We equip rehabilitation clinics, and one hospital group wants machines for its walking gyms.
We need a self-balancing lower-body exoskeleton: a powered frame strapped to the legs, in which a patient with paralysed legs stands up and walks with free hands.

1. Volume and cost: 50 a year, at most 60,000 euros each to build, first-year tooling included.
2. Patients: up to 90 kg, hips up to 380 mm wide, 390 to 450 mm from hip joint to knee, and the knee 475 to 595 mm above the plate the shoe stands on. Staff change these settings between patients.
3. Boarding: the patient is strapped in while seated, and the legs go in from the front.
4. Motion: rising, walking and sitting down without crutches or a helper's support. Hips must bend at least 100°, knees at least 95°.
5. Mass without patient: at most 75 kg.
6. It must pass an 850 mm clear doorway.
7. Power: its own 48 V battery, a mean draw of 350 W in walking, and one hour per charge.
8. Safety: IEC 80601-2-78. No fault may push a joint past the patient's range. The patient must not sink when power fails. Staff behind the machine must be able to stop it, and to let the patient down with the computer dead.
9. Site fittings: our overhead tether has two snap hooks with 6 mm bows and must hold patient and machine. Our vests have 45 mm webbing and pull forward with up to 500 N a side. Patients wear trainers up to 300 mm long.
10. Care: indoor use, surfaces wiped with disinfectant, padding removable for washing.
11. Maker: a machine builder with sheet-metal, turning, milling and assembly shops. It has regular suppliers for castings, forgings, extrusions, mouldings, printed and formed plastics, gears, grinding, textiles and electronics.

## Design

## What one leg has to carry

I allow 86 kg for the machine, so patient and machine weigh 176 kg, or 1.73 kN. Walking puts all of it on one foot. Two cases size the joints:

- **One-leg stance.** With the weight on the foot's outer edge, 87 mm outside the abduction axis, that axis needs 1.73 kN × 0.087 m = 150 N m.
- **Rising.** At the longest shin and 20° of ankle bend, the knee is 169 mm ahead of the ankle. With the weight over the heel's edge, 92 mm behind it, about 145 kg above the knees asks 0.71 kN × 0.26 m = 186 N m of each knee.

Balancing without crutches means placing each foot freely, so each leg gets six driven axes: three at the hip, one at the knee, two at the ankle.

## Where the structure can go

| Choice | Taken | Alternative, and why it loses |
|---|---|---|
| Leg structure | outside the leg only | Uprights on both sides would relieve the bearings, but the inner ones need room between the thighs. They widen the stance and obstruct boarding. |
| Hip rotation | upright drum behind and outside the hip | A curved rail centred on the patient's hip would move more naturally, but needs its own bearing and drive. The drum uses the common drive. |
| Ankle | two ball screws behind the calf | A rotary drive weighs 2.8 kg in reducer, motor, brake and encoders, and two are needed. Two screw sets with guides weigh 1.3 kg. |
| Length setting | hand-turned M10 screws | Motors would add four drives for a task done once per patient. |

The outside structure has a price. The flexion bearing sits 214 mm outside the foot's centre, so 1.6 kN tilts it with 340 N m. Its static safety is 2.5. With the weight on the foot's inner edge, 61 mm further in, that becomes 440 N m and 1.9.

## One drive for six axes

Hip rotation, hip flexion and knee share a size 32 strain-wave reducer, 120:1, with an 85 mm frameless motor. Abduction keeps the motor but takes size 40 at 160:1, because the smaller unit's 112 N m rated is short of 150.

| Axis | Need | Available, rated / peak |
|---|---|---|
| Abduction | 150 N m | 1.25 × 160 × 0.75 = 150 / 350 N m |
| Rotation | no weight about an upright axis | 112 / 180 N m |
| Flexion | 100 kg leaning 0.3 m ahead, two hips: 147 N m | 112 / 220 N m |
| Knee | 186 N m in rising | 112 / 220 N m |
| Ankle pitch | weight over the heel's edge: 159 N m | 90 / 180 N m |
| Ankle roll | weight 59 mm off centre, 2 mm inside the edge, on an axis that rises 38°: 1.73 kN × 0.059 m × cos 38° = 80 N m | 45 / 80 N m |

Rising uses peak torque, so it has to be brief. On one leg, 220 N m carries 1.6 kN only within 0.14 m of the knee, so the gait keeps the standing leg nearly straight.

The ankle screws act together for pitch and oppositely for roll. Their lever is about 97 mm, so 180 N m takes 0.93 kN a screw. With a 2.5 mm lead and 80 % efficiency, that is 0.46 of the motor's 0.75 N m. Full pitch and full roll together would need about 0.83 N m, so the gait must not ask for both at once.

## Holding still without power

Every motor has a spring-applied brake. At hip rotation, hip flexion and knee, 2.5 N m × 120 = 300 N m exceeds the peak of at most 220 N m. At abduction, 2.5 N m × 160 = 400 N m exceeds 350 N m. At the ankle, 0.62 N m holds 1.56 kN a screw, and two screws hold about 300 N m.

Solid stops end every driven axis. Hip and knee have a lug in a groove of the neighbouring link. The ankle yoke meets ears on the strut, and its hub tips onto slopes on the heel bracket.

Each handle carries a stop button. A guarded button on the back frees all twelve brakes while held, fed from battery or charger without the computer. The tether must take the weight first.

## Two slides in each leg

The thigh is a 90 mm square tube. The knee's tongue slides in it on two acetal bushes, over 80 mm. At full length, 24 mm of tongue remains in the upper bush.

The shin moves 150 mm on a roller guide. The setting screw carries the weight and the guide takes the tilt. On one foot that is 1.7 kN × 0.092 m = 156 N m sideways. With the weight 104 mm ahead of the ankle, it is also 1.7 kN × 0.231 m = 393 N m fore and aft. The guide bears 830 N m static. Both moments load its one block, so they use 549 / 830 = 66 %. Whether the rest covers the shocks of walking has to be worked out before release; if not, the guide must grow.

## Materials and processes at 50 machines

Handed covers are needed 50 times a year each. A 6,000 euro mould would add 120 euros to every one in the first year, which sintering, forming and milling avoid.

| Pieces | Material | Process and what it asks |
|---|---|---|
| Pelvis frame, hip and leg links, foot frame | aluminium 7075-T6 | milled; inside corners rounded for the cutter |
| Motor housings, end shields | aluminium 6061-T6 | turned; bearing seat bored in one chucking with stator seat or spigot |
| Thigh tubes | aluminium 6061-T6 | sawn square tube, bore broached to fit |
| Rotor shafts | 42CrMo4 | turned, seats ground |
| Joint caps, hip, thigh and calf covers | PA12 | sintered powder, mostly 2.5 mm walls |
| Back shell and lid | ABS V0 | vacuum-formed from 3 mm sheet, 3° draft |
| Trays, flat lids | aluminium 5052-H32 | laser-cut; trays folded |
| Slide bushes | acetal | milled |
| Setting nuts, cardan blocks | phosphor bronze | milled; runs on steel |
| Pads, straps | fabric | cut and sewn |

Reducers, motors, brakes, encoders, ball screws, guides, bearings, load cells, battery and computer are bought.

## Getting cables past the joints

One trunk per leg has two 4 mm² cores and a signal cable. It passes the hip rotation and flexion drives through 14 mm tubes in their hollow shafts, and loops outside the knee in a sleeve. Slack loops in thigh and calf pay out as the lengths change. Plug housings go on after threading.

## Building and servicing it

1. Press the dowel into each reducer's output while its cup is open. Close the motors on the bench.
2. Fit the abduction drives to the pelvis, then the back frame and electronics.
3. Add arms, drums and hip brackets, then the thighs.
4. Build each shin with its ankle actuators and foot, and bolt it to the knee.
5. Fit pads, straps, back lid and rear covers.

A hip or knee drive's brake and encoders lie under its end cap. Warming releases the bonded encoder rings.

## Check against the brief

| Target | Verdict |
|---|---|
| 50 a year, 60,000 euros | Not costed: parts, labour and tooling have to be added up before the series. The shared drive, common left and right parts and absence of injection moulds serve it. |
| 90 kg patient | Drives cover the static cases above, within the limits below. Walking is to be tested. |
| Leg lengths | Met: 380 to 460 mm and 460 to 610 mm. |
| Hips 380 mm | Met: 425 mm between screw heads on the thigh tubes. |
| Boarding from the front | Met: the knee supports pull right out. |
| Hip 100°, knee 95° | Met: 115° and 110°. |
| Walking without support | To be tested, on the slack tether. |
| 75 kg | Missed: estimated 86 kg, of which the eight reducers are 20 kg. Smaller ones would overload the hip bearings, and 11 kg is over a third of the milled frame and links, more than further pocketing can spare. So the buyer must accept 86 kg before the series is built. |
| 850 mm doorway | Met: 729 mm over the hip covers, with the legs straight ahead. |
| 48 V, 350 W, one hour | 48 V met. 450 Wh / 350 W = 1.3 h; the draw is to be tested. |
| IEC 80601-2-78 and fault behaviour | Missed: nothing blocks rising off the tether. The stops, brakes, stop buttons and release are provided; to be tested, hip rotation on a dummy before any patient. The stops are fixed, so they don't guard a patient whose joints bend less: they need settable ends, or the buyer must agree to exclude such patients. Whether they withstand a drive at full speed must be calculated first. |
| Tether | Hooks: met, with 7 mm eye openings for the 6 mm bows. Strength: to be tested, also in catching a fall from the slack tether; at rest each eye carries 0.86 kN, and it is rated for 450 kg. |
| Vest, 500 N | Met for a steady pull: 500 N × 144 mm / 8 gives 111 MPa in the 9 × 6 mm strap bar, and 6061-T6 yields at 240 MPa. The 144 mm slot takes the 45 mm webbing. Fatigue is still to be calculated; a thicker bar would relieve it. |
| 300 mm trainers | Met: 314 mm from heel cup to toe. |
| Care | Removable padding: met. Most pads are on hook-and-loop tape; those over instep and ankle come off with their straps. Disinfectant resistance is to be tested. |

Three weak spots remain:

- On one foot, 180 N m balances the weight only up to 104 mm ahead of the ankle, though the sole reaches 245 mm. A stumble, or brakes that close in mid-step, can end in a fall, so both tether hooks must be on whenever the patient is off the seat. A switch at each eye must block rising without them.
- The rotation axis lies 230 mm from the patient's hip joint, so 20° of turn would shift the thigh about 80 mm, and a fault could wrench the hip. The rotation groove in the hip bracket therefore ends the turn at 5° either way. That leaves 230 mm × sin 5° = 20 mm, which tilts a 390 mm thigh by 3° in standing. Seated, 16 mm of it runs along the thigh and loads the hip. Whether pads and flesh take that has to be tested on a dummy before a patient is strapped in. Turning round is slow, at most 10° in two steps.
- The hip bearings work near their continuous moment limit, and the 118 mm barrels have no room for larger ones. Their life in walking must be calculated before the series is built; if it is too short, reducers and barrels must grow.

Open points, not yet in the model that follows:

- Hook switches: the eyes swivel and the tether hangs slack, so how a switch feels the hook has to be worked out. They hold up release, and no patient is strapped in before they are fitted.
- Mass: holds up the series until the buyer has accepted 86 kg, but not the trials.

design.py (build123d, millimetres) builds the pieces and their assembly, and ends with product, the parts list, where each made piece names the folder of its shop programs. Its other words: bodies: what moves as one, the first standing still; joins: how the copies of a body hold; joints: a tree, each at 0 in the pose drawn; stops: copies that meet at the end of a range; loops: pins that close a linkage; couples: gears, screws, belts and cables; cables: drawn only; order: each copy with the way it comes from, and how far; show: about six seconds of the product at work; carries: the load of its use; yearly: how many are made in a year; spec: the ratings, loads, sizes and flows of such a product; drives: what moves each axis; tools: tool points with their payload; balances: it walks, flies, swims or balances. Part 1 of 6:

FILE: design.py
"""Self-balancing lower-body exoskeleton: twelve driven axes, four length settings, for a patient of 90 kg."""

import math
from collections import defaultdict, namedtuple
from contextlib import contextmanager

from build123d import *


# In each link's frame x points forward, y outward on the left leg, z up along the link. The right leg is the mirror image.
LEFT, RIGHT = 1, -1

# ---- Skeleton
ANKLE_HEIGHT, SHIN_LENGTH, THIGH_LENGTH = 160, 400, 380
ANKLE_ANGLE, KNEE_ANGLE, HIP_ANGLE = 18, 44.5, 78.5
BACK_LEAN, SUBTALAR_RISE = 12, 38
ABDUCTION_Y, DRUM_X, DRUM_Y, FOOT_Y = 89, -135, 275, 115
ABDUCTION_FACE, ROTATION_FACE, FLEXION_FACE, KNEE_FACE = -214, -20, 338, 210  # the drives' output faces
THIGH_TRAVEL, SHIN_RANGE, SCALE_STEP = 80, (-56, 94), 10  # thigh 380 to 460; knee 460 to 610 above the foot plate

SHIN = Pos(0, 0, ANKLE_HEIGHT) * Rot(0, ANKLE_ANGLE, 0)
THIGH = SHIN * Pos(0, 0, SHIN_LENGTH) * Rot(0, -KNEE_ANGLE, 0) * Pos(0, 0, THIGH_LENGTH)
PELVIS = THIGH * Rot(0, HIP_ANGLE, 0)
BACK = PELVIS * Rot(0, -BACK_LEAN, 0)
CALF = SHIN * Pos(0, FOOT_Y, 0)
FOOT = Pos(0, FOOT_Y, 0)
YOKE = FOOT * Pos(0, 0, ANKLE_HEIGHT) * Rot(0, -SUBTALAR_RISE, 0)
# From standing straight; every axis has a solid stop at both ends
RANGES = {"abduction": (-10, 17), "rotation": (-5, 5), "flexion": (-15, 115), "knee": (0, 110), "ankle pitch": (-9, 20), "subtalar": (-18, 18)}
DRAWN = {"abduction": 0, "rotation": 0, "flexion": HIP_ANGLE, "knee": KNEE_ANGLE, "ankle pitch": ANKLE_ANGLE, "subtalar": 0}

# ---- Fasteners and fits
PITCH = {3: 0.5, 4: 0.7, 5: 0.8, 6: 1, 8: 1.25, 10: 1.5, 12: 0.75}  # the M12 is the stop button's fine thread
CLEARANCE = {3: 3.4, 4: 4.5, 5: 5.5, 6: 6.6, 8: 9, 10: 11}
COUNTERBORE = {3: 6.5, 4: 8.5, 5: 9.5, 6: 11.5, 8: 14.5}
HEAD_D = {3: 5.5, 4: 7, 5: 8.5, 6: 10, 8: 13, 10: 16}
KEY_AF = {3: 2.5, 4: 3, 5: 4, 6: 5, 8: 6, 10: 8}
LEAD_IN, DOWEL_D, DOWEL_SLIP, DOWEL_PRESS = 0.5, 6, 6.02, 5.97
BIG_DOWEL_SLIP, BIG_DOWEL_PRESS, STOP_GAP = 8.02, 7.97, 0.1
CLINCH = {4: (5.4, 7.9), 5: (6.4, 8.7)}  # shank and body of the self-clinching nuts
PRINT_WALL, WAVE_GAP, GROMMET_D, TIE_SPAN = 2.5, 0.6, 6.5, 8.6

# ---- Rotary drives, measured from the output face toward the motor
# Flat strain-wave units with their own cross-roller bearing; in single stance the size 32's takes 340 N m of tilt, with a static safety of 2.5
Gear = namedtuple("Gear", "barrel d longer shoulder pilot bolt_circle bolt flange output_circle output_m grip ratio")
GEARS = {32: Gear(118, 112, 0, 11, 92, 102, 75, 80, 62, 6, 6.5, 120), 40: Gear(132, 126, 9, 15, 100, 114, 80, 88, 68, 8, 12, 160)}
BARREL_R = GEARS[32].barrel / 2
BOLT_ANGLES = [22.5 + 45 * k for k in range(8)]
RUNNING_GAP, SPIGOT_D, SPIGOT_H, TUBE_FLANGE_D = 1, 44, 4, 30
SEAT_TOP, WAVE_Z, GEAR_TOP, FRONT_BEARING_Z, STATOR_Z, ROTOR_Z, REAR_BEARING_Z = 32, 27, 43, 48, 48.5, 56.5, 68
HOUSING_TOP, SHIELD_TOP, BRAKE_TOP, SHAFT_TOP, READER_TOP, TUBE_TOP, CAP_TOP = 73, 78, 88, 90.5, 92.8, 95.5, 108
STATOR_D, STATOR_H, ROTOR_SEAT_D, ROTOR_H = 85, 23, 32, 11
JOURNAL_D, JOURNAL_FIT, BEARING_D, BEARING_H, SEAL_D, BEARING_HUB_D = 25, 0.015, 37, 7, 32, 42
SHIM_H, END_FLOAT, REGISTER_D, REGISTER_H, MOTOR_FLOOR = 1, 0.03, 88, 4, 46
WAVE_SEAT_D, HUB_SEAT_D, HUB_PLAY, SHAFT_END = 23, 24, 0.02, 24  # the hubs' bores are H7
SHAFT_KEY, SHAFT_KEYWAY, HUB_KEYWAY, KEY_Z = (3, 8), 1.8, 1.4, (34, 83.5)  # DIN 6885
CIRCLIP_D, CIRCLIP_H, CIRCLIP_GROOVE = 22, 1.2, 1.3  # DIN 471
SHAFT_BORE, GAP_SEAL_D, TUBE_D, TUBE_BORE, BRAKE_D = 18.5, 17.5, 17, 14, 58
O_RING_BORE, O_RING_CORD = 90, 1.5
BRAKE_SCREW_R, CAP_SCREW_R, LEAD_R = 25, 35, 37.5
CAP_SEAT = SHIELD_TOP + 5.5
OPEN_CAP_BORE, OPEN_CAP_TOP, OPEN_CAP_PORT = BRAKE_D + 1, 96.6, 28  # on the abduction drives, under the back shell
KNEE_INLET, KNEE_OUTLET = 32, -121  # degrees from the thigh's front toward its top
ENCODER_SEAT_D, ENCODER_SEAT_H, ENCODER_RING_D, ENCODER_RING_H, LEAD_HOLE = 16.5, 4.5, 40, 2, 7
Stop = namedtuple("Stop", "radius width arc height")  # a lug beside the reducer's output, which runs in a groove of the next link
STOP_LUGS, LUG_PLAY = {32: Stop(51.5, 7, 8, 4), 40: Stop(57, 9, 3, 5)}, 0.6
FLEXION_LUG, FLEXION_FLANGE = 45, 8  # degrees from the hip barrel's neck
HIP_BARREL_TOP, HIP_BORE, SPIGOT_RELIEF_R = HOUSING_TOP - 0.3, GEARS[32].d + 0.03, 3

# ---- Pelvis and hip
FRAME_X = (ABDUCTION_FACE + RUNNING_GAP, ABDUCTION_FACE + SEAT_TOP + GEARS[40].longer)
RAIL_Y = (136, 146)
EAR_SCREWS, EAR_DOWELS = [(x, z) for x in (-203, -183) for z in (80, 104)], [(-193, 68), (-193, 116)]
PELVIS_IMU_Z, IMU_SCREW = 50, 9
ARM_THICK, ARM_HALF, ARM_REACH = 21, 35, DRUM_Y - ABDUCTION_Y
LUG_SCREWS = [(a, z) for a in (-28, 28) for z in (-20, 20)]
LUG_DOWELS = [(-28, 0), (28, 0)]
ARM_COVER_SCREWS = [(215, 0), (DRUM_Y, 0)]
ARM_COVER_X, ARM_COVER_Y, ARM_COVER_Z, ARM_COVER_LIP = (-239.5, -176), (198, 322), (-39.5, 57), (4, 17)
BRACKET_BOTTOM, BRACKET_OUTER, BRACKET_REAR, BRACKET_R = -45, 351, -88, 45
POST_ROOT_R, FLANGE_ROOT_R = 5, 4  # where the bracket's post stands on its disc, and where it meets its flange
POST_HEEL_R = 25  # the post's face runs round into the bevel below it, and the flange's root with it
LID_SCREW_R, LID_THICK = 50, 1
HIP_WAY = Vector(DRUM_X, DRUM_Y, -42), Vector(-60, BRACKET_OUTER, -18)  # the cable's bore from drum to hip cover
HIP_WAY_D = 10.2  # plain, for the trunk's three cores
HIP_COVER_SCREWS = [(-59, 33), (-79, 0), (-59, -33)]
HIP_COVER_R, HIP_COVER_REAR, HIP_COVER_H = 50, -92, 26

# ---- Back, in its own frame; the shells part on one plane
PARTING, BACK_HALF, BACK_TOP, HUMP_BOTTOM = -167, 164, 586, 118
SHELL_WALL, BACK_LID_WALL, BACK_LID_X, SHELL_DRAFT, SEAM = 3, 3, -177, 3, 0.5
SHELL_FRONT = [(-111, 583), (-96, 410), (-62, 230), (-116, -44)]
SHELL_SCREW_Z, BACK_LID_SCREW_Z = (440, 545), (230, 380, 530)
TETHER, POWER_BUTTON, KEYPAD = (-143, 565), (-139, 474), (-137, 392)
CHARGE_SOCKET, RELEASE_BUTTON = (-146, 386), POWER_BUTTON  # on the left side
SPACER_D, SPACER_LENGTH, STRAP_RAIL_THICK = 16, 18.5, 6
BOSS_D, BOSS_SPIGOT_D, TOP_BAR_D = 24, 15, 20  # under each tether eye
HANDLE_X, HANDLE_BOLT_Z, HANDLE_TILT, HANDLE_THICK, HANDLE_RISE = -174, (149, 275), 15, 24, 70  # in the pelvis's frame
HANDLE_BOLT_X, STOP_BUTTON_Z, STOP_LEAD_Z = HANDLE_X - 2, 284, 287
STOP_GROMMET = (HANDLE_X + 1, STOP_LEAD_Z + 0.5)
STOP_THREAD, STOP_BODY, STOP_HOLE = 9, 18, 26  # below the bezel
TRAY_X, TRAY_Z, TRAY_THICK, TRAY_SCREW_Z = -116, 435, 3, (-105, -10, 85)
BATTERY_TRAY_X, BATTERY_Z, BATTERY_SCREW_Z, TRAY_SCREW_BACK = -82, 215, (-30, 30), 20
BATTERY_SCREWS, BATTERY_DROP = [(y, z) for y in (-90, 90) for z in BATTERY_SCREW_Z], 13
COMPUTER_Z, POWER_BOARD_Z, CONTACTOR_Z, BACK_BOARD = 70, -25, -93, (95, -47)  # on the tray
COMPUTER_SCREWS = [(y, z) for y in (-76, 76) for z in (-35, 35)]
POWER_BOARD_SIZE, POWER_BOARD_SCREWS = (136, 90), [(x, y) for x in (-63, 63) for y in (-40, 40)]
CONTACTOR_SCREWS = [(-29, 0), (29, 0)]
REAR_COVER_X, REAR_COVER_BOTTOM, REAR_COVER_SCREWS = -266, -75, [(-193, 14), (-193, 60)]
GUARD_THICK, GUARD_SCREWS = 2, [(y, z) for y in (40, 125) for z in (-45, 25)]
CONTROL_Y, CONTROL_Z, CONTROL_WIDTH = -95, 476, 46
CONTROL_MAGNETS = [(-11, 1), (11, 1)]
DOCK_WALL, DOCK_PLAY = 2.5, 0.4
VEST_SENSOR, HUMP_GLANDS, CATCH_THICK = (-40, 562), [(CONTROL_Y, 0), (-40, -16)], 1

# ---- Boards
BOARD_THICK, MODULE_THICK = 1.6, 11
DRIVE_BOARD_SIZE, MODULE_X, MODULE_SCREW_Y = (140, 46), 35, 18.5
DRIVE_BOARD_SCREWS = [(x, y) for x in (-MODULE_X, MODULE_X) for y in (-MODULE_SCREW_Y, MODULE_SCREW_Y)]
FOOT_BOARD_SIZE, FOOT_BOARD_SCREWS = (70, 50), [(x, y) for x in (-31, 31) for y in (-21, 21)]

TRUNK_Y, MOTOR_Y, SENSOR_PLUG_X, PLUG_H, FOOT_PLUG_Y, MAIN_FUSE = 12, -9.5, 12, 4, 12, (-16, -22)
DUMP_RESISTOR, DUMP_SCREW = (103, 80), (10.7, 19.85)  # on the tray
POWER_PLUGS = {"battery": (-34, -34), "contactor": (0, -34), "coil": (30, -36), "computer": (-14, 36), "power button": (14, 38), "charger": (-51, -37), "release button": (-61.5, -29),
               **{f"{word} {plug}": (side * x, y) for word, side in (("left", -1), ("right", 1)) for plug, x, y in (("leg", 54, 6), ("bus", 54, -6), ("stop", 54, -20), ("dump", 42, 36))}}

# ---- Thigh, from the hip axis
TUBE_X, TUBE_Y, TUBE_Z, TUBE_WALL = (-36, 54), (216, 306), (-311, -75), 3
THIGH_Y = sum(TUBE_Y) / 2
NECK_HALF, NECK_FILLET, HIP_SPIGOT_LENGTH, BORE_PLAY = 35, 14, 30, 0.05
SPIGOT_RELIEF = SPIGOT_RELIEF_R - TUBE_Z[1], FLEXION_FACE - TUBE_Y[1] + TUBE_WALL + BORE_PLAY  # in the hip barrel's frame
SPIGOT_SCREWS, SPIGOT_REAR_SCREWS = [(-19, -85), (19, -85)], [(246, -92), (276, -92)]
SPIGOT_DOWELS = [(230, -94), (292, -94)], [(248, -94), (290, -94)]  # in the rear and the front wall
TONGUE_HALF, TONGUE_Y, TONGUE_TOP, TONGUE_BEVEL = 30, (228, 277), -107, 4.5
TONGUE_WALL, TONGUE_ROOT_R, TONGUE_ROOT_RISE, BUSH_REBATE = 9, 15, 6, 11  # its inner side sweeps out at the root, into a rebate of the bush
TONGUE_ROOT_LENGTH = math.sqrt(TONGUE_ROOT_R**2 - (TONGUE_ROOT_R - TONGUE_ROOT_RISE) ** 2)
BUSH_Z, BUSH_LENGTH, SLIDE_PLAY = (-191, -291), 40, 0.15
BUSH_FOOT, BUSH_RELIEF, BUSH_RELIEF_R = 6, 0.5, 7.5  # a bush's inner side is a bridge on two feet
BUSH_SCREWS = [(-18, 9), (24, 9), (3, -13), (44, -8)]  # from a bush's middle; the upper bush takes the first only
SETTING_X, SETTING_Y, DOG_Z, DOG_WIDTH, DOG_HEAD, DOG_SCREWS = 70, 240, -165, 16, 18, (-16, -30)
LUG_LENGTH, LUG_FOOT, LUG_SCREW, LUG_SPIGOT_D, NUT_BAR = 20, 6, 16, 12, (41, 12, 6)
THIGH_BOARD = (279, -165)
THIGH_COVER_FRONT, THIGH_COVER_SCREWS = 95, [(232, -95), (232, -135), (278, -292)]
CUFF_BLOCK_THICK, CUFF_ARM_Z, CUFF_Y, CUFF_REAR, CUFF_BOSS = 14, -141, 120, -72, 8
CUFF_BLOCK_SCREWS = [(y, z) for y in (-25, 25) for z in (-23, 23)]
CUFF_ARM_SCREW, CUFF_SCREW, CUFF_SHELL_Z, CUFF_PAD_Z, THIGH_STRAP_Z = 13, 8, -161, -173, -184

# ---- Shin, from the ankle axis
LEVER_THICK, PLATE_OUTER, PLATE_FLOOR = 16, 228, 220
CALF_X, CALF_INNER, CALF_TOP = (-165, -72), 22, 242
LEVER_SCREWS, LEVER_DOWEL = [(-5, 250), (25, 250), (-5, 205), (25, 205)], (10, 228)
KNEE_ARM_Z, KNEE_ARM_END, KNEE_ARM_X, KNEE_ARM_THICK, KNEE_ARM_WIDTH, KNEE_ARM_R = 300, 3, 114, 14, 30, 25
ARM_GROOVE, ARM_SETTINGS, ARM_PULL = (6.2, 3), (-20, -10, 0, 10, 20), 110
ARM_GUIDE_X, ARM_GUIDE_HALF, ARM_GUIDE_THICK, ARM_GUIDE_SCREWS = (-23, 66), 33, 16, [(-10, 275), (32, 275), (-10, 325), (56, 325)]
WEDGE_HALF, WEDGE_SCREW, KNEE_PIN, KNEE_PIN_RISE, KNEE_TILT = 12, 7, (-9, -13), 5.5, 26  # the pin lies behind the arm, and before the plate
KNEE_PAD_Z, KNEE_BAND_Z, FORK_HALF, FORK_SCREWS = 2.5, (-56, 54), 21, [(y, z) for y in (-16.5, 16.5) for z in (-9, 12)]  # from the pin
PLUNGER, PLUNGER_THREAD, PLUNGER_STROKE = (54, 257), 24, 6
GUIDE_X, GUIDE_Z, GUIDE_SCREW_Z = -94, (0, 256), (11, 120, 220)
GUIDE_RAIL, GUIDE_RIB = 20, (6, 4)  # the rail lies in a groove of the side plate
GUIDE_BLOCK_Z, GUIDE_BLOCK_LENGTH, GUIDE_BLOCK_WIDTH, GUIDE_H = 147, 106, 44, 30
GUIDE_BLOCK_SCREWS = [(along, across) for along in (-25, 25) for across in (-16, 16)]
SHIN_SETTING, SHIN_NUT_SCREW = (-127, 207), (-144, 62)
WINDOW_X, WINDOW_Z, WINDOW_R, WINDOW_BEVEL = -118, (100, 113), 6.5, 5
SHIN_LUG_Z, SHIN_NUT_Z, NUT_KEY, KEY_DEPTH, LOCKNUT_H = (193, 205), 78, (7, 24), 2, 11.4
SHIN_NUT_HALF = SHIN_LUG_Z[0] - WAVE_GAP - LOCKNUT_H - SHIN_RANGE[1] - SHIN_NUT_Z
STRUT_Y, STRUT_REAR = (177, 192, 208), CALF_X[0] + PRINT_WALL
CALF_FRAME_X, CALF_FRAME_Z, CALF_FRAME_HALF, CALF_FRAME_SCREW_Z = (-84, -74), (5, 223), STRUT_Y[0] - FOOT_Y, (34, 60, 206, 217)
CALF_FLANGE_X, CALF_FLANGE_Z, CALF_FLANGE_THICK, CALF_FLANGE_R = -55, (14, 80), 10, 3
CALF_FLANGE_SCREWS, CALF_FLANGE_DOWELS = ([(CALF_FLANGE_X - 7, z) for z in levels] for levels in (CALF_FRAME_SCREW_Z[:2], (21, 73)))
CALF_BOARD, HEAT_PLATE_THICK, SHIN_IMU_Z = (-114, 110), 4, 80
CALF_SHELL_SCREWS, CALF_SHELL_REAR_SCREWS = [(-82, 55), (-82, 160)], [(182, 30), (182, 180)]
CALF_PORT, SADDLE_GAP = (-149, 203), 2  # where the knee's cables enter, and the room for the thigh cuff
STRUT_WAY_Z, CALF_TIES = 87, [(-152, 110), (-103, 8)]

# ---- Ankle actuators, from the calf's middle
SCREW_X, SCREW_Y, SCREW_D, SCREW_LEAD, SCREW_BOTTOM, SCREW_END, BALL_NUT_D, NUT_SCREW = -134, 24.5, 10, 2.5, 5, 6, 20, 15
MOTOR_Z, MOTOR_TOP, THRUST_D, THRUST_H, ANKLE_STATOR_D, ANKLE_STATOR_Z = 146, 194, 22, 14, 38, 163
THRUST_SHIM_BORE, THRUST_SHIM_H = 16, 0.5  # DIN 988; chosen so that the retainer clamps the bearings' outer rings
MOTOR_BLOCK_SCREWS = [(y, z) for y in (-18, 18) for z in (MOTOR_Z + 10, MOTOR_TOP - 10)]
RETAINER_THICK, ENCODER_SCREW, ANKLE_BRAKE_D, ANKLE_BRAKE_H, ANKLE_BRAKE_SCREW_R = 3, 17, 48, 14, 21
SCREW_TOP, HOLDER_STEM, HOLDER_H, MAGNET_D, MAGNET_H = 191.5, (4, 6), 5.5, 6, 2.5
SLIDE_Y, SLIDE_Z, SLIDE_SCREW_Z, SLIDE_H, SLIDE_SCREW, SLIDE_BLOCKS = 47.5, (6, 186), range(21, 172, 25), 13, 10, (0, 48)
SLIDE_BLOCK_SCREWS = [(x, y) for x in (-SLIDE_SCREW, SLIDE_SCREW) for y in (-SLIDE_SCREW, SLIDE_SCREW)]
CARDAN, CARDAN_DROP, CARDAN_WIDTH, CARRIER_HALF, CARRIER_RIM = (-120, 46, 50), 16, 11, 6.5, SLIDE_SCREW + 3

# ---- Ankle and foot
PIVOT_D, PIVOT_BORE, PIVOT_H, PIVOT_LIP, PIVOT_CAP_D, PIVOT_CAP_H, PIVOT_CAP_WALL, PIVOT_SCREW_R = 55, 35, 28, 3, 68, 16, 10, 31
PIVOT_ENCODER_D, PIVOT_ENCODER_H, PIVOT_CAP_FLOOR, PIVOT_DOWEL_PRESS, PIVOT_DOWEL_SLIP = 22, 7, 13.5, 2.97, 3.02
YOKE_THICK, YOKE_HALF, YOKE_INNER, YOKE_HUB, YOKE_HUB_THICK, YOKE_DISC_D, YOKE_SCREW_R = 20, 19, 94, -109, 22, 72, 30
PIVOT_STANDOFF, AXLE_HEAD_D, AXLE_HEAD_H, AXLE_END_D, AXLE_SOCKET, AXLE_SCREW_R = 4, 42, 5, 30, 10, 10
YOKE_BAR, YOKE_HUB_HALF, PITCH_EAR, ANVIL_TOP, ANVIL_LENGTH = (-70, -42), 31, 52, -24, 15  # the ankle's stops
HEEL_PIN, ROD_THICK, ROD_EYE_D, CLEVIS_GAP, CLEVIS_CHEEK = (-70, 54, 86), 10, 19, 22, 6
TREAD_H, SOLE_TOP, FOOT_Z, FOOT_HALF, HEEL_X, SOLE_TOE, TOE_X = 4, 9, (11, 44), 61, -92, 245, 270
LOAD_CELLS, LOAD_CELL_H = [(x, y) for x in (-34, 205) for y in (-30, 30)], 22
SOLE_RIB_X, SOLE_RIB_Y, SOLE_RIB_TOP, GASKET_THICK = (-83, 228), (8, 14), 24, 3
HEEL_SCREWS, HEEL_DOWELS = [(x, y) for x in (-78, -57) for y in (-23, 23)], [(-67, -14), (-67, 14)]
HEEL_TOE_X, HEEL_DECK, CLEVIS_SCREW = -48.5, 18, 7
FOOT_BOARD_X, FOOT_BOARD_Z, FOOT_CABLE_HOLE, HEEL_WAY = 75, 34, (-43, -47.5), -49
INSTEP_X, FOREFOOT_X, STRAP_SCREW_Z, HEEL_CUP_SCREWS = 40, 111, (22, 33), [(-32, -12), (-32, 12)]
TOE_DIMPLES = [(x, y) for x in (140, 157) for y in (-42, -14, 14, 42)] + [(185, -22), (185, 22)]

# ---- Bent strips: straights and (angle, inner radius) in turn; holes are (straight, along it, across, diameter)
Strip = namedtuple("Strip", "thick width run holes base", defaults=((), 0))


def strip_stations(strip):
    """Where each straight begins on the upper face, and its heading in degrees; the base straight lies along x."""
    stations, place, heading = [], Vector(0, 0), 0
    for item in strip.run:
        if isinstance(item, tuple):
            angle, radius = item
            arm = Vector(0, radius + strip.thick if angle > 0 else -radius).rotate(Axis.Z, heading)
            place, heading = place - arm + arm.rotate(Axis.Z, -angle), heading - angle
        else:
            stations.append((place, heading))
            place += Vector(item, 0).rotate(Axis.Z, heading)
    origin, turn = stations[strip.base]
    centred = Vector(strip.run[2 * strip.base] / 2 if strip.base else 0, 0)
    return [((p - origin).rotate(Axis.Z, -turn) - centred, h - turn) for p, h in stations]


def arch(thick, width, half, holes=()):
    """A strip that is symmetric about its crown; straights are counted, and the crown is measured, from the middle."""
    middle = len(half) // 2
    both = {(middle + way * k, (half[0] + way * along) if k == 0 else along if way > 0 else half[2 * k] - along, across, d) for k, along, across, d in holes for way in (1, -1)}
    return Strip(thick, width, [*half[:0:-1], 2 * half[0], *half[1:]], sorted(both), middle)


def tray(width, screw_z, holes):
    bend = 2 * TRAY_THICK
    flange = [(1, TRAY_SCREW_BACK - bend, z, CLEARANCE[5]) for z in screw_z]
    return arch(TRAY_THICK, width, [RAIL_Y[0] - bend, (90, TRAY_THICK), TRAY_SCREW_BACK + 2], flange + [(0, abs(y), z, d) for y, z, d in holes])


def belt(width, half):
    """Webbing that runs from its buckle right round a limb, and back through the buckle with a tail; half leads from the middle of one side to the last bend."""
    *_, (start, _) = strip_stations(Strip(WEBBING, width, [*half, 0]))
    flat, (angle, radius) = start.X, half[-1]
    run = [*SEWN_EYE[::-1], flat + BUCKLE_CHEEK, *half[:0:-1], 2 * half[0], *half[1:-2], half[-2] + LAP, half[-1], 2 * flat, (angle / 2, radius + LAP), 5]
    return Strip(WEBBING, width, run, (), (len(SEWN_EYE) + len(half)) // 2)


def foot_straps(top, bottom, screw_z, slope, radius, crown_radius, on_slant):
    """A strap and its buckle strap, which rise from the two sides of the foot frame. The tail lets them out: past a buckle on the slant it lies over the crown, past one on the side it stands off."""
    turn = math.radians(slope)
    crown, outer, upper = 6, radius + WEBBING, crown_radius + WEBBING
    slant = (FOOT_HALF + WEBBING - crown - upper * math.sin(turn) - outer * (1 - math.sin(turn))) / math.cos(turn)
    side = top - bottom - upper * (1 - math.cos(turn)) - slant * math.sin(turn) - outer * math.cos(turn)
    shoulder, hole = (90 - slope, radius), [(0, screw_z - bottom, 0, CLEARANCE[5])]
    over = lambda lap: [side + lap / math.cos(turn), shoulder, slant - lap * math.tan(turn), (slope, crown_radius + lap), 2 * crown, (slope, crown_radius + lap)]
    if on_slant:
        return Strip(WEBBING, 38, [*over(LAP), STRAP_TAIL / 4], hole), Strip(WEBBING, 38, [*over(0), over(LAP)[2] - BUCKLE_AT - BUCKLE_CHEEK, *SEWN_EYE], hole)
    long = [*over(0)[:4], 2 * crown + LAP, (slope, crown_radius), slant, shoulder, BUCKLE_AT + BUCKLE_CHEEK, (-35, 4), STRAP_TAIL]
    return Strip(WEBBING, 38, long, hole), Strip(WEBBING, 38, [side - BUCKLE_CHEEK, *SEWN_EYE], hole)


WEBBING, PAD, SHELL, CUFF_SHELL, INSTEP_TOP, FOREFOOT_TOP, CUFF_R, CUFF_FLAT, CUFF_DEPTH, KNEE_PAD_R = 2, 5, 4, 3, 140, 108, 77, 14, 19, 50
LAP, BUCKLE_AT, BUCKLE_CHEEK, STRAP_TAIL, FOOT_STRAP_Z = WEBBING + 0.2, 14, 5, 36, (13, 24)  # a tail lies over its strap
ANKLE_STRAP_CROWN, ANKLE_STRAP_RISE, ANKLE_STRAP_LEG, ANKLE_STRAP_FLAT, ANKLE_PAD_UP = (97, 133), 40, 62, 15, 30
ANKLE_STRAP_R = FOOT_HALF + WEBBING - ANKLE_STRAP_FLAT
BUCKLE_BAR_D, EYE_R = 3.8, 2
SEWN_EYE = [(210, EYE_R), 6.3, (-30, EYE_R), 7]  # a strap's end goes round its buckle's bar and is sewn back on itself
INSTEP_STRAPS = foot_straps(INSTEP_TOP, FOOT_STRAP_Z[0], STRAP_SCREW_Z[0], 56, 22, 22, True)
FOREFOOT_STRAPS = foot_straps(FOREFOOT_TOP, FOOT_STRAP_Z[1], STRAP_SCREW_Z[1], 30, 30, 60, False)
CUFF_ARM_THICK, CUFF_ARM_R = 12, 24
CUFF_CRANK = (TUBE_X[0] - CUFF_BLOCK_THICK - CUFF_REAR + CUFF_BOSS - (2 * CUFF_ARM_R + CUFF_ARM_THICK) * (1 - math.cos(math.pi / 4))) / math.sin(math.pi / 4)
CUFF_ARM_START = THIGH_Y + 24
CUFF_ARM_KNEE = CUFF_ARM_START - 62 - (2 * CUFF_ARM_R + CUFF_ARM_THICK + CUFF_CRANK) * math.sin(math.pi / 4)
BAND_R = 36.3  # lands the band on the pad's wings
KNEE_ARM_BEND = KNEE_FACE - KNEE_ARM_R
STRIPS = {
    "electronics tray": tray(236, TRAY_SCREW_Z, [
        *[(y, COMPUTER_Z + z, CLINCH[4][0]) for y, z in COMPUTER_SCREWS], *[(y, POWER_BOARD_Z + z, 4.2) for y, z in POWER_BOARD_SCREWS],
        *[(y, CONTACTOR_Z + z, CLINCH[4][0]) for y, z in CONTACTOR_SCREWS], *[(BACK_BOARD[0] + y, BACK_BOARD[1] + z, 3) for z, y in DRIVE_BOARD_SCREWS],
        *[(DUMP_RESISTOR[0] + a * DUMP_SCREW[0], DUMP_RESISTOR[1] + b * DUMP_SCREW[1], 3) for a in (1, -1) for b in (1, -1)], (38, COMPUTER_Z, 64), (0, POWER_BOARD_Z, 72)]),
    "battery tray": tray(90, BATTERY_SCREW_Z, [*[(y, z, CLINCH[5][0]) for y, z in BATTERY_SCREWS], (38, 0, 60), (108, 0, 30)]),
    "cuff arm": Strip(CUFF_ARM_THICK, 38, [62, (-45, CUFF_ARM_R), CUFF_CRANK, (45, CUFF_ARM_R), CUFF_ARM_KNEE - CUFF_Y + CUFF_FLAT], [
        (0, CUFF_ARM_START - THIGH_Y + s, 0, CLEARANCE[6]) for s in (-CUFF_ARM_SCREW, CUFF_ARM_SCREW)]),
    "cuff shell": arch(CUFF_SHELL, 92, [CUFF_FLAT, (90, CUFF_R), 12]),
    "cuff pad": arch(PAD, 122, [CUFF_FLAT, (90, CUFF_R - PAD), CUFF_DEPTH + CUFF_SHELL, (90, CUFF_R - PAD), CUFF_FLAT - 1]),
    "thigh strap": belt(45, [CUFF_FLAT, (90, CUFF_R + CUFF_SHELL), CUFF_DEPTH + 2 * EYE_R + WEBBING, (90, CUFF_R + CUFF_SHELL)]),
    "knee arm": Strip(KNEE_ARM_THICK, KNEE_ARM_WIDTH, [KNEE_ARM_X - KNEE_ARM_R - KNEE_ARM_END, (90, KNEE_ARM_R), KNEE_ARM_BEND - FOOT_Y + 20], [
        (1, KNEE_ARM_BEND - FOOT_Y + s, 0, CLEARANCE[5]) for s in (-WEDGE_SCREW, WEDGE_SCREW)]),
    "knee plate": arch(SHELL, 130, [21, (28, KNEE_PAD_R), 6]),
    "knee pad": arch(PAD, 150, [21, (85, KNEE_PAD_R - PAD), 12]),
    "knee band": belt(38, [21, (28, KNEE_PAD_R + SHELL), 7, (62, BAND_R), 46, (90, 45)]),
    **dict(zip(("instep strap", "instep buckle strap", "forefoot strap", "forefoot buckle strap"), INSTEP_STRAPS + FOREFOOT_STRAPS)),
    "ankle strap": Strip(WEBBING, 38, [ANKLE_STRAP_LEG + LAP, (90, ANKLE_STRAP_R), 2 * ANKLE_STRAP_FLAT, (90, ANKLE_STRAP_R + LAP), 10, (-10, 10), STRAP_TAIL]),
    "ankle buckle strap": Strip(WEBBING, 38, [ANKLE_STRAP_LEG, (90, ANKLE_STRAP_R), ANKLE_STRAP_FLAT, *SEWN_EYE]),
    "ankle pad": arch(PAD, 90, [ANKLE_STRAP_FLAT, (45, 30), 4]),
    "instep pad": arch(PAD, 50, [6, (56, 22 - PAD), 10]),
}


# ---- Features
ADD, CUT, KEEP = Mode.ADD, Mode.SUBTRACT, Mode.INTERSECT
UNIT = {"x": Vector(1, 0, 0), "y": Vector(0, 1, 0), "z": Vector(0, 0, 1)}
CENTRE = [(0, 0)]
UP, DOWN, FRONT, REAR, OUT, IN = (0, 0, 1), (0, 0, -1), (1, 0, 0), (-1, 0, 0), (0, 1, 0), (0, -1, 0)


def spot(axis, point, level):
    """A point of a sketch that lies square to the axis: (y, z) across x, (x, z) across y, (x, y) across z."""
    a, b = point[:2]
    return Vector({"x": (level, a, b), "y": (a, level, b), "z": (a, b, level)}[axis])


def polar(radius, angles, centre=(0, 0)):
    return [(centre[0] + radius * math.cos(math.radians(a)), centre[1] + radius * math.sin(math.radians(a))) for a in angles]


def shifted(points, a=0, b=0):
    return [(p[0] + a, p[1] + b, *p[2:]) for p in points]


def box(a0, a1, b0, b1, radius=0):
    return [(a0, b0, radius), (a1, b0, radius), (a1, b1, radius), (a0, b1, radius)]


def both_sides(half):
    """An outline from its half on the positive side of the first axis."""
    return [*half, *[(p[0], -p[1], *p[2:]) for p in half[::-1]]]


def to_back(point):
    """A point (x, z) of the pelvis in the back's frame."""
    place = (Rot(0, BACK_LEAN, 0) * Pos(point[0], 0, point[1])).position
    return (place.X, place.Z, *point[2:])


def outline(axis, corners, level):
    """A face through corners (a, b) or (a, b, radius)."""
    points, ends = [spot(axis, c, level) for c in corners], []
    for k, corner in enumerate(corners):
        here, radius = points[k], corner[2] if len(corner) > 2 else 0
        back, ahead = (points[k - 1] - here).normalized(), (points[(k + 1) % len(points)] - here).normalized()
        half = math.radians(back.get_angle(ahead)) / 2
        reach = radius / math.tan(half)
        ends.append((here + back * reach, here + (back + ahead).normalized() * (radius / math.sin(half) - radius), here + ahead * reach) if radius else (here,))
    edges = []
    for this, following in zip(ends, ends[1:] + ends[:1]):
        edges += [Edge.make_three_point_arc(*this)] if len(this) == 3 else []
        edges += [Edge.make_line(this[-1], following[0])] if (following[0] - this[-1]).length > 1e-5 else []
    return Face(Wire(edges))


def circle(axis, centre, d, level):
    return Face(Wire.make_circle(d / 2, Plane(spot(axis, centre, level), z_dir=UNIT[axis])))


def prism(axis, corners, lo, hi, mode=ADD):
    extrude(outline(axis, corners, lo), hi - lo, dir=UNIT[axis], mode=mode)


def discs(axis, centres, d, lo, hi, mode=ADD):
    extrude([circle(axis, c, d, lo) for c in centres], hi - lo, dir=UNIT[axis], mode=mode)


def blend(axis, rounds, corners, radius, lo, hi, mode=ADD):
    """Discs (a, b, d) joined to an outline, with the inside corners between them rounded for the cutter."""
    faces = [outline(axis, corners, lo), *[circle(axis, r, r[2], lo) for r in rounds]]
    faces = [f if f.normal_at().dot(UNIT[axis]) > 0 else -f for f in faces]
    face = faces[0].fuse(*faces[1:]).clean().faces()[0]
    inside = []
    for vertex in face.vertices():
        ways = [e.tangent_at(0) if (e @ 0 - Vector(vertex)).length < 1e-4 else -e.tangent_at(1) for e in face.edges() if vertex in e.vertices()]
        if len(ways) == 2 and ways[0].get_angle(ways[1]) < 175 and not face.is_inside(Vector(vertex) + (ways[0] + ways[1]).normalized() * 0.3):
            inside.append(vertex)
    extrude(face.fillet_2d(radius, inside) if inside else face, hi - lo, dir=UNIT[axis], mode=mode)


def arc_slot(axis, centre, radius, width, start, end, lo, hi, mode=ADD):
    """A round-ended arc between two angles."""
    at = lambda r, angle: spot(axis, polar(r, [angle], centre)[0], lo)
    tip = lambda angle, way: spot(axis, polar(width / 2, [angle + 90 * way], polar(radius, [angle], centre)[0])[0], lo)
    inner, outer, middle = radius - width / 2, radius + width / 2, (start + end) / 2
    arcs = [(at(outer, start), at(outer, middle), at(outer, end)), (at(outer, end), tip(end, 1), at(inner, end)),
            (at(inner, end), at(inner, middle), at(inner, start)), (at(inner, start), tip(start, -1), at(outer, start))]
    extrude(Face(Wire([Edge.make_three_point_arc(*arc) for arc in arcs])), hi - lo, dir=UNIT[axis], mode=mode)


def section(steps):
    """Half the section of a round piece from (diameter, z) or (diameter, z, chamfer)."""
    points, corners = [Vector(s[0] / 2, s[1]) for s in steps], []
    for k, step in enumerate(steps):
        beside = (points[k - 1], points[(k + 1) % len(points)]) if len(step) > 2 else ()
        corners += [points[k] + (other - points[k]).normalized() * step[2] for other in beside] or [points[k]]
    return [(p.X, p.Y) for p in corners]


def turned(steps, mode=ADD):
    revolve(outline("y", section(steps), 0), Axis.Z, mode=mode)


def ring(bore, d, lo, hi, mode=ADD):
    turned([(bore, lo), (d, lo), (d, hi), (bore, hi)], mode)


def holes(axis, centres, level, way, steps):
    """Holes that enter at a level and run one way along the axis; steps are (diameter, depth) down the wall."""
    tool = Solid.revolve(outline("y", section([(0, 0), *steps, (0, steps[-1][1])]), 0), 360, Axis.Z)
    add([tool.moved(Plane(spot(axis, c, level), z_dir=UNIT[axis] * way).location) for c in centres], mode=CUT)


def plain(d, depth):
    return [(d, 0), (d, depth)]


def seat(d, depth):
    return [(d + 2 * LEAD_IN, 0), (d, LEAD_IN), (d, depth)]


def tapped(m, depth):
    core = m - PITCH[m]
    return [(m, 0), (m, depth), (core, depth), (core, depth + 2 * PITCH[m])]


def reamed(d, depth):
    return [(d, 0), (d, depth), (round(d) - 0.2, depth), (round(d) - 0.2, depth + 1)]


def pointed(steps):
    d, depth = steps[-1]
    return [*steps, (0.2, depth + 0.3 * (d - 0.2))]


def clear(m, depth):
    return plain(CLEARANCE[m], depth)


def counterbored(m, sunk, depth):
    return [(COUNTERBORE[m], 0), (COUNTERBORE[m], sunk), (CLEARANCE[m], sunk), (CLEARANCE[m], depth)]


def countersunk(m, depth):
    return [(2.24 * m, 0), (CLEARANCE[m], (2.24 * m - CLEARANCE[m]) / 2), (CLEARANCE[m], depth)]


def rim(part, axis, level):
    """The outer edges of the faces that lie at a level."""
    faces = [f for f in part.faces().filter_by(GeomType.PLANE) if abs(abs(f.normal_at().dot(UNIT[axis])) - 1) < 1e-6 and abs(f.center().dot(UNIT[axis]) - level) < 1e-4]
    return [e for f in faces for e in f.outer_wire().edges()]


def handed(hand):
    if hand == RIGHT:
        mirror(about=Plane.XZ, mode=Mode.REPLACE)


def frame(origin, x, z):
    return Plane(origin, x_dir=x, z_dir=z).location


# ---- Rotary drive
BRAKE_SCREWS = polar(BRAKE_SCREW_R, (60, 180, 300))
CAP_SCREWS = polar(CAP_SCREW_R, (45, 135, 225, 315))


def ring_bolts(size, centre=(0, 0)):
    return polar(GEARS[size].bolt_circle / 2, BOLT_ANGLES, centre)


def output_bolts(size, centre=(0, 0)):
    return polar(GEARS[size].output_circle / 2, BOLT_ANGLES, centre)


def shield_screws(size):
    return polar(GEARS[size].bolt_circle / 2, (90, 270))


def gear_seat(axis, centre, face, size, long=False):
    """The bore, pilot and tapped shoulder that take a reducer whose output lies at face. In a long seat the bore is the fit, and takes the motor too."""
    gear = GEARS[size]
    top, bore, pilot = (HIP_BARREL_TOP, HIP_BORE, gear.pilot + 0.3) if long else (SEAT_TOP + gear.longer, gear.d + 0.3, gear.pilot)
    depth = top - gear.shoulder
    holes(axis, [centre], face + top, -1, [*seat(bore, depth), *([(pilot, depth)] if long else [(pilot + 2 * LEAD_IN, depth), (pilot, depth + LEAD_IN)]), (pilot, top)])
    holes(axis, ring_bolts(size, centre), face + gear.shoulder, -1, plain(5, gear.shoulder))


def output_mount(axis, centre, face, way, thick, size, dowel_angle):
    """The pilot, bolt circle and dowel hole of a link that lies on a reducer's output."""
    gear = GEARS[size]
    holes(axis, [centre], face, way, plain(SPIGOT_D, thick))
    holes(axis, output_bolts(size, centre), face + way * thick, -way, counterbored(gear.output_m, thick - gear.grip, thick))
    holes(axis, polar(gear.output_circle / 2, [dowel_angle], centre), face, way, plain(DOWEL_SLIP, thick))


def stop_lug(axis, centre, face, size, angle):
    lug = STOP_LUGS[size]
    arc_slot(axis, centre, lug.radius, lug.width, angle - lug.arc, angle + lug.arc, face - lug.height, face + RUNNING_GAP)


def stop_groove(axis, centre, face, size, start, end, way=-1):
    """For a lug whose middle goes from one angle to the other; it touches only the groove's ends."""
    lug = STOP_LUGS[size]
    reach = lug.arc - math.degrees((LUG_PLAY - STOP_GAP) / lug.radius)
    arc_slot(axis, centre, lug.radius, lug.width + 2 * LUG_PLAY, start - reach, end + reach, *sorted((face, face + way * (lug.height + LUG_PLAY))), CUT)


def shaft_keyway(d, z):
    width, length = SHAFT_KEY
    prism("x", box(-width / 2, width / 2, z - length / 2, z + length / 2, width / 2), d / 2 - SHAFT_KEYWAY, d / 2 + 1, CUT)


def hub_keyway(d, lo, hi):
    prism("z", box(0, d / 2 + HUB_KEYWAY, -SHAFT_KEY[0] / 2, SHAFT_KEY[0] / 2), lo, hi, CUT)


def make_reducer_ring(size):
    """Circular spline and outer race of the crossed-roller bearing."""
    gear = GEARS[size]
    with BuildPart() as part:
        turned([(gear.flange + 0.2, RUNNING_GAP), (gear.pilot - 0.03, RUNNING_GAP, LEAD_IN), (gear.pilot - 0.03, gear.shoulder), (gear.d, gear.shoulder, LEAD_IN), (gear.d, GEAR_TOP + gear.longer, LEAD_IN),
                (gear.flange + 0.2, GEAR_TOP + gear.longer), (gear.flange + 0.2, 13.1), (gear.flange + 8.4, 9), (gear.flange + 0.2, 4.9)])
        holes("z", ring_bolts(size), gear.shoulder, 1, clear(5, GEAR_TOP))
    return part.part


def make_reducer_output(size):
    """Output flange, inner race and flexspline."""
    gear = GEARS[size]
    top, thick = GEAR_TOP + gear.longer - 2, 16 + gear.longer / 3
    with BuildPart() as part:
        turned([(TUBE_FLANGE_D + 0.05, -SPIGOT_H), (SPIGOT_D - 0.03, -SPIGOT_H, LEAD_IN), (SPIGOT_D - 0.03, 0), (gear.flange, 0), (gear.flange, 5), (gear.flange + 8, 9), (gear.flange, 13), (gear.flange, top),
                (gear.flange - 1.4, top), (gear.flange - 1.4, thick), (TUBE_D + 0.05, thick), (TUBE_D + 0.05, 0), (TUBE_FLANGE_D + 0.05, 0)])
        holes("z", output_bolts(size), 0, 1, plain(gear.output_m, thick - 1))
        holes("z", [(gear.output_circle / 2, 0)], 0, 1, plain(DOWEL_PRESS, 6))
    return part.part


def make_wave_generator(size):
    with BuildPart() as part:
        d, top = GEARS[size].flange - 1.6, GEAR_TOP - 2
        turned([(WAVE_SEAT_D, WAVE_Z), (d, WAVE_Z, LEAD_IN), (d, top), (d - 20, top), (d - 20, top - 5), (36, top - 5), (36, top), (WAVE_SEAT_D, top)])
        hub_keyway(WAVE_SEAT_D, WAVE_Z, top)
    return part.part


def make_motor_housing(size, sunk=False):
    """Its skirt is centred on the reducer; sunk in the hip barrel, it needs none."""
    gear = GEARS[size]
    groove, hub_top, pocket, d = O_RING_BORE + 4.2, FRONT_BEARING_Z + BEARING_H, 10 if size == 32 else 7.5, HIP_BORE - 0.05 if sunk else gear.barrel
    skirt = [(d, GEAR_TOP, LEAD_IN)] if sunk else [(gear.d + 0.04, GEAR_TOP), (gear.d + 0.04, SEAT_TOP + 0.3, LEAD_IN), (d, SEAT_TOP + 0.3, LEAD_IN)]
    register = HOUSING_TOP - REGISTER_H - 0.3
    with BuildPart() as part:
        turned([(SEAL_D, GEAR_TOP, LEAD_IN), (O_RING_BORE, GEAR_TOP), (O_RING_BORE, GEAR_TOP + 1.2), (groove, GEAR_TOP + 1.2), (groove, GEAR_TOP), *skirt, (d, HOUSING_TOP, LEAD_IN),
                (REGISTER_D, HOUSING_TOP, 0.3), (REGISTER_D, register), (STATOR_D + 0.05, register, LEAD_IN), (STATOR_D + 0.05, STATOR_Z), (STATOR_D - 4, STATOR_Z), (STATOR_D - 4, MOTOR_FLOOR),
                (BEARING_HUB_D, MOTOR_FLOOR), (BEARING_HUB_D, hub_top), (BEARING_D - 0.01, hub_top, LEAD_IN), (BEARING_D - 0.01, FRONT_BEARING_Z), (SEAL_D, FRONT_BEARING_Z)])
        holes("z", ring_bolts(size), HOUSING_TOP, -1, clear(5, HOUSING_TOP - GEAR_TOP))
        holes("z", shield_screws(size), HOUSING_TOP, -1, tapped(3, 8))
        for angle in (0, 45, 135, 180, 225, 315):
            arc_slot("z", (0, 0), (d + REGISTER_D - 2) / 4, (d - REGISTER_D) / 2 - 4, angle - pocket, angle + pocket, MOTOR_FLOOR, HOUSING_TOP, CUT)
    return part.part


def make_end_shield(size):
    """Its spigot centres the rear bearing. That bearing stops the rotor toward the brake, on a shim, as the front one does toward the gear."""
    bore, floor, spigot, end = BEARING_D + 0.02, REAR_BEARING_Z + BEARING_H + SHIM_H + END_FLOAT, REGISTER_D - 0.05, HOUSING_TOP - REGISTER_H
    with BuildPart() as part:
        turned([(bore, REAR_BEARING_Z, LEAD_IN), (BEARING_HUB_D, REAR_BEARING_Z), (BEARING_HUB_D, HOUSING_TOP), (REGISTER_D - 4, HOUSING_TOP), (REGISTER_D - 4, end), (spigot, end, 0.3), (spigot, HOUSING_TOP),
                (GEARS[size].barrel, HOUSING_TOP, LEAD_IN), (GEARS[size].barrel, SHIELD_TOP, LEAD_IN), (SEAL_D, SHIELD_TOP), (SEAL_D, floor), (bore, floor)])
        for centres, d in ((ring_bolts(size), CLEARANCE[5]), (shield_screws(size), CLEARANCE[3]), (BRAKE_SCREWS + CAP_SCREWS, 3), ([(LEAD_R, 0)], LEAD_HOLE)):
            holes("z", centres, SHIELD_TOP, -1, plain(d, SHIELD_TOP - HOUSING_TOP))
    return part.part

def make_rotor_shaft(stock=0):
    """Its four seats are ground, and keys drive wave generator and brake. At the gear's end the bore closes in on the cable tube, as a gap seal for the grease."""
    journal, wave, hub = (d + 2 * stock for d in (JOURNAL_D + JOURNAL_FIT, WAVE_SEAT_D - HUB_PLAY, HUB_SEAT_D - HUB_PLAY))
    front, rear, groove = FRONT_BEARING_Z + BEARING_H, REAR_BEARING_Z, WAVE_Z - CIRCLIP_GROOVE
    with BuildPart() as part:
        turned([(GAP_SEAL_D, SHAFT_END), (wave, SHAFT_END, 0.3), (wave, groove), (CIRCLIP_D, groove), (CIRCLIP_D, WAVE_Z), (wave, WAVE_Z), (wave, GEAR_TOP - 2), (journal, GEAR_TOP - 2, 0.3), (journal, front),
                (28, front), (28, front + 0.5), (36, front + 0.5), (36, ROTOR_Z), (ROTOR_SEAT_D, ROTOR_Z), (ROTOR_SEAT_D, ROTOR_Z + ROTOR_H, LEAD_IN), (28, ROTOR_Z + ROTOR_H), (28, rear),
                (journal, rear), (journal, SHIELD_TOP + 0.5, 0.3), (hub, SHIELD_TOP + 0.5), (hub, SHAFT_TOP, 0.3), (SHAFT_BORE, SHAFT_TOP), (SHAFT_BORE, GEAR_TOP - 2), (GAP_SEAL_D, GEAR_TOP - 2)])
        for d, z in zip((WAVE_SEAT_D, HUB_SEAT_D), KEY_Z):
            shaft_keyway(d, z)
    return part.part


def make_cable_tube(size):
    """Turns with the output: it guards the cable and carries the joint's encoder ring, whose retaining compound lets go when it is warmed."""
    top, fit = TUBE_TOP + GEARS[size].longer, ENCODER_SEAT_D - 0.03
    with BuildPart() as part:
        turned([(TUBE_BORE, -SPIGOT_H, 2), (TUBE_FLANGE_D, -SPIGOT_H), (TUBE_FLANGE_D, 0, LEAD_IN), (TUBE_D, 0), (TUBE_D, top - ENCODER_SEAT_H), (fit, top - ENCODER_SEAT_H), (fit, top, 0.3), (TUBE_BORE, top, LEAD_IN)])
    return part.part


def make_joint_encoder_ring():
    with BuildPart() as part:
        ring(ENCODER_SEAT_D, ENCODER_RING_D, -ENCODER_RING_H, 0)
        ring(ENCODER_SEAT_D, ENCODER_SEAT_D + 4, -ENCODER_SEAT_H, 0)
    return part.part


def make_ring(bore, d, height):
    """A plain ring: rotor, seal, encoder ring, washer, grommet, spacer."""
    with BuildPart() as part:
        ring(bore, d, 0, height)
    return part.part


def make_stator(d, bore, height):
    """A lamination stack between its two end windings."""
    with BuildPart() as part:
        turned([(bore + 3, 0), (d, 0, LEAD_IN), (d, height - 6), (d - 4, height - 6), (d - 4, height, 1.5), (bore + 3, height), (bore + 3, height - 4), (bore, height - 4), (bore, 7), (bore + 3, 7)])
    return part.part


def make_race(bore, d, height):
    with BuildPart() as part:
        turned([(bore, 0), (d, 0, 0.3), (d, height, 0.3), (bore, height)])
    return part.part


def make_o_ring():
    with BuildPart() as part:
        Torus((O_RING_BORE + O_RING_CORD) / 2, O_RING_CORD / 2)
    return part.part


def make_brake_body():
    with BuildPart() as part:
        ring(30, BRAKE_D, SHIELD_TOP, BRAKE_TOP)
        ring(30, 43, SHIELD_TOP + 1.9, SHIELD_TOP + 4.1, CUT)
        holes("z", BRAKE_SCREWS, BRAKE_TOP, -1, clear(3, BRAKE_TOP - SHIELD_TOP))
    return part.part


def make_brake_disc():
    with BuildPart() as part:
        ring(HUB_SEAT_D, 29.6, SHIELD_TOP + 0.5, BRAKE_TOP + 0.5)
        ring(29, 42, SHIELD_TOP + 2, SHIELD_TOP + 4)
        hub_keyway(HUB_SEAT_D, SHIELD_TOP, BRAKE_TOP + 1)
    return part.part


def make_encoder_reader():
    """Reads the motor's ring below it and the joint's ring above it."""
    with BuildPart() as part:
        ring(26, BRAKE_D, READER_TOP - BOARD_THICK, READER_TOP)
        discs("z", BRAKE_SCREWS, 6.5, BRAKE_TOP, READER_TOP)
        holes("z", BRAKE_SCREWS, READER_TOP, -1, clear(3, READER_TOP - BRAKE_TOP))
    return part.part


def cap(ports):
    """The cup over brake and encoders, with a notch (angle, width, top) for each cable."""
    inner = BARREL_R - PRINT_WALL
    revolve(outline("y", [(inner, SHIELD_TOP), (BARREL_R, SHIELD_TOP), (BARREL_R, CAP_TOP, 8), (0, CAP_TOP), (0, CAP_TOP - PRINT_WALL), (inner, CAP_TOP - PRINT_WALL, 8 - PRINT_WALL)], 0), Axis.Z)
    discs("z", CAP_SCREWS, 10, SHIELD_TOP, CAP_TOP - 1)
    holes("z", CAP_SCREWS, CAP_TOP, -1, counterbored(3, CAP_TOP - CAP_SEAT, CAP_TOP - SHIELD_TOP))
    for angle, width, top in ports:
        notch = outline("x", [(-width / 2, SHIELD_TOP - 1), (width / 2, SHIELD_TOP - 1), (width / 2, top, 5), (-width / 2, top, 5)], BARREL_R - 12)
        extrude(notch.rotate(Axis.Z, angle), 14, dir=(*polar(1, [angle])[0], 0), mode=CUT)


def make_hip_cap():
    with BuildPart() as part:
        cap([(0, 32, 104)])
    return part.part


def make_drum_cap(hand):
    with BuildPart() as part:
        cap([(0, 32, 103)])
        ring(2 * BARREL_R - 1, 2 * BARREL_R + 1, 84, 85, CUT)
        recess = outline("x", box(-10, 10, 86, 103, 2), BARREL_R - 1.3)
        extrude(recess.rotate(Axis.Z, -108), 4, dir=(*polar(1, [-108])[0], 0), mode=CUT)
        handed(hand)
    return part.part


def make_knee_cap(hand):
    with BuildPart() as part:
        cap([(-KNEE_INLET, 41, 100), (-KNEE_OUTLET, 28, 101)])
        handed(hand)
    return part.part


def make_abduction_cap():
    """Open, for the back shell is its lid: where the patient leans on the shell, the sloping rim keeps it off the encoder."""
    (high_x, high_z), (low_x, low_z) = SHELL_FRONT[2:]
    rise = BARREL_R * math.tan(math.radians(BACK_LEAN) - math.atan2(high_x - low_x, high_z - low_z))
    with BuildPart() as part:
        ring(OPEN_CAP_BORE, OPEN_CAP_BORE + 2 * PRINT_WALL, SHIELD_TOP, CAP_TOP)
        discs("z", CAP_SCREWS, 10, SHIELD_TOP, CAP_TOP)
        holes("z", CAP_SCREWS, CAP_TOP, -1, counterbored(3, CAP_TOP - CAP_SEAT, CAP_TOP - SHIELD_TOP))
        prism("z", box(0, BARREL_R, -OPEN_CAP_PORT / 2, OPEN_CAP_PORT / 2), SHIELD_TOP, CAP_TOP, CUT)
        prism("y", [(-BARREL_R, OPEN_CAP_TOP + rise), (BARREL_R, OPEN_CAP_TOP - rise), (BARREL_R, CAP_TOP), (-BARREL_R, CAP_TOP)], -BARREL_R, BARREL_R, CUT)
    return part.part


# ---- Pelvis and hip
def make_pelvis_frame():
    radius, ear = GEARS[40].barrel / 2, RAIL_Y[0]
    half = [(ABDUCTION_Y, -radius), (ear, 0), (ear, 125, 4), (ear - 24, 125, 4), (ear - 30, radius + 4, 14)]
    waist = [(42, -55, 10.5), (20, -15, 30), (20, 15, 30), (48, 64, 10.5)]
    with BuildPart() as part:
        blend("x", [(y, 0, 2 * radius) for y in (-ABDUCTION_Y, ABDUCTION_Y)], [*half, *[(-p[0], *p[1:]) for p in half[::-1]]], 12, *FRAME_X)
        prism("x", box(-16, 16, -48, 28, 11), *FRAME_X, CUT)
        prism("x", [*waist, *[(-p[0], *p[1:]) for p in waist[::-1]]], FRAME_X[0], FRAME_X[1] - 8, CUT)
        for side in (LEFT, RIGHT):
            gear_seat("x", (side * ABDUCTION_Y, 0), ABDUCTION_FACE, 40)
            stop_lug("x", (side * ABDUCTION_Y, 0), ABDUCTION_FACE, 40, 90 + side * (sum(RANGES["abduction"]) / 2 - 90))
            holes("y", EAR_SCREWS, side * ear, -side, tapped(6, 14))
            holes("y", EAR_DOWELS, side * ear, -side, reamed(BIG_DOWEL_PRESS, 10))
            holes("z", [(x, side * y) for x, y in REAR_COVER_SCREWS], -radius, 1, tapped(4, 7.5))
            holes("x", [(side * IMU_SCREW, PELVIS_IMU_Z)], FRAME_X[1], -1, plain(3, 8))
    return part.part


def make_hip_arm():
    """From the abduction drive's output sideways to the drum."""
    swing = (RANGES["abduction"][1] - RANGES["abduction"][0]) / 2
    with BuildPart() as part:
        blend("z", [(0, 0, 96)], both_sides([(0, ARM_HALF), (ARM_REACH + 40, ARM_HALF, 6)]), 25, -ARM_THICK, 0)
        prism("z", box(66, 116, -23, 23, 12), -ARM_THICK, -9, CUT)
        stop_groove("z", (0, 0), 0, 40, -swing, swing)
        prism("z", box(ARM_REACH - 19, ARM_REACH + 19, -27, 27, 7.5), -8, 0, CUT)
        output_mount("z", (0, 0), 0, -1, ARM_THICK, 40, 0)
        holes("z", shifted(LUG_SCREWS, ARM_REACH), -ARM_THICK, 1, counterbored(8, 9, ARM_THICK))
        holes("z", shifted(LUG_DOWELS, ARM_REACH), 0, -1, plain(DOWEL_SLIP, ARM_THICK))
        holes("z", shifted(ARM_COVER_SCREWS, -ABDUCTION_Y), -ARM_THICK, 1, tapped(4, 9))
    return part.part


def make_drum_seat():
    face, middle = DRUM_X - ABDUCTION_FACE, -ROTATION_FACE
    with BuildPart() as part:
        blend("z", [(0, 0, 2 * BARREL_R)], box(0, face, -40, 40), 12, RUNNING_GAP, SEAT_TOP)
        prism("z", box(BARREL_R + 1.5, face, -40, 40), middle - 33, middle + 33)
        stop_lug("z", (0, 0), 0, 32, 180)
        gear_seat("z", (0, 0), 0, 32)
        holes("x", shifted(LUG_SCREWS, 0, middle), face, -1, tapped(8, 15))
        holes("x", shifted(LUG_DOWELS, 0, middle), face, -1, reamed(DOWEL_PRESS, 8))
    return part.part


def make_arm_cover(hand):
    """A lip at its outer, lower corner reaches on to the drum's turning band."""
    (rear, front), (inner, outer), (low, high) = ARM_COVER_X, ARM_COVER_Y, ARM_COVER_Z
    arm_rear, tip, lip_top = ABDUCTION_FACE - ARM_THICK, front + ARM_COVER_LIP[0], low + ARM_COVER_LIP[1]
    with BuildPart() as part:
        for wall, mode in ((0, ADD), (PRINT_WALL, CUT)):
            with BuildPart(mode=mode) as skin:
                prism("x", box(inner - wall, outer - wall, low + wall, high - wall), rear + wall, tip + wall)
                fillet([e for e in skin.edges() if e.center().Y > inner and e.center().X < front], 8 - wall)
                prism("x", [(inner - wall, high - 10), (inner + 52 - wall, high - 10), (inner + 52 - wall, high + 26 - wall, 10), (inner + 22 + 0.4 * wall, high + 26 - wall, 14), (inner - wall, high + 4 - 2.4 * wall)], -217 + wall, front + wall)
        prism("x", [(inner, low), (DRUM_Y, low), (DRUM_Y, lip_top), (outer, lip_top), (outer, high), (inner, high)], front, tip, CUT)
        discs("z", [(DRUM_X, DRUM_Y)], 2 * BARREL_R + 3, low - 1, high + 30, CUT)
        discs("x", ARM_COVER_SCREWS, 12, rear + 1, arm_rear)
        holes("x", ARM_COVER_SCREWS, rear, 1, clear(4, arm_rear - rear))
        handed(hand)
    return part.part


BRACKET_PLAN = [*polar(BARREL_R, [-25], (DRUM_X, DRUM_Y)), (-62, 292, 30), (-62, FLEXION_FACE), (BRACKET_REAR - 12, FLEXION_FACE), *polar(BARREL_R, [105], (DRUM_X, DRUM_Y))]
LID_ANGLES = (0, 120, 240)
LID_SCREWS = polar(LID_SCREW_R, LID_ANGLES, (DRUM_X, DRUM_Y))
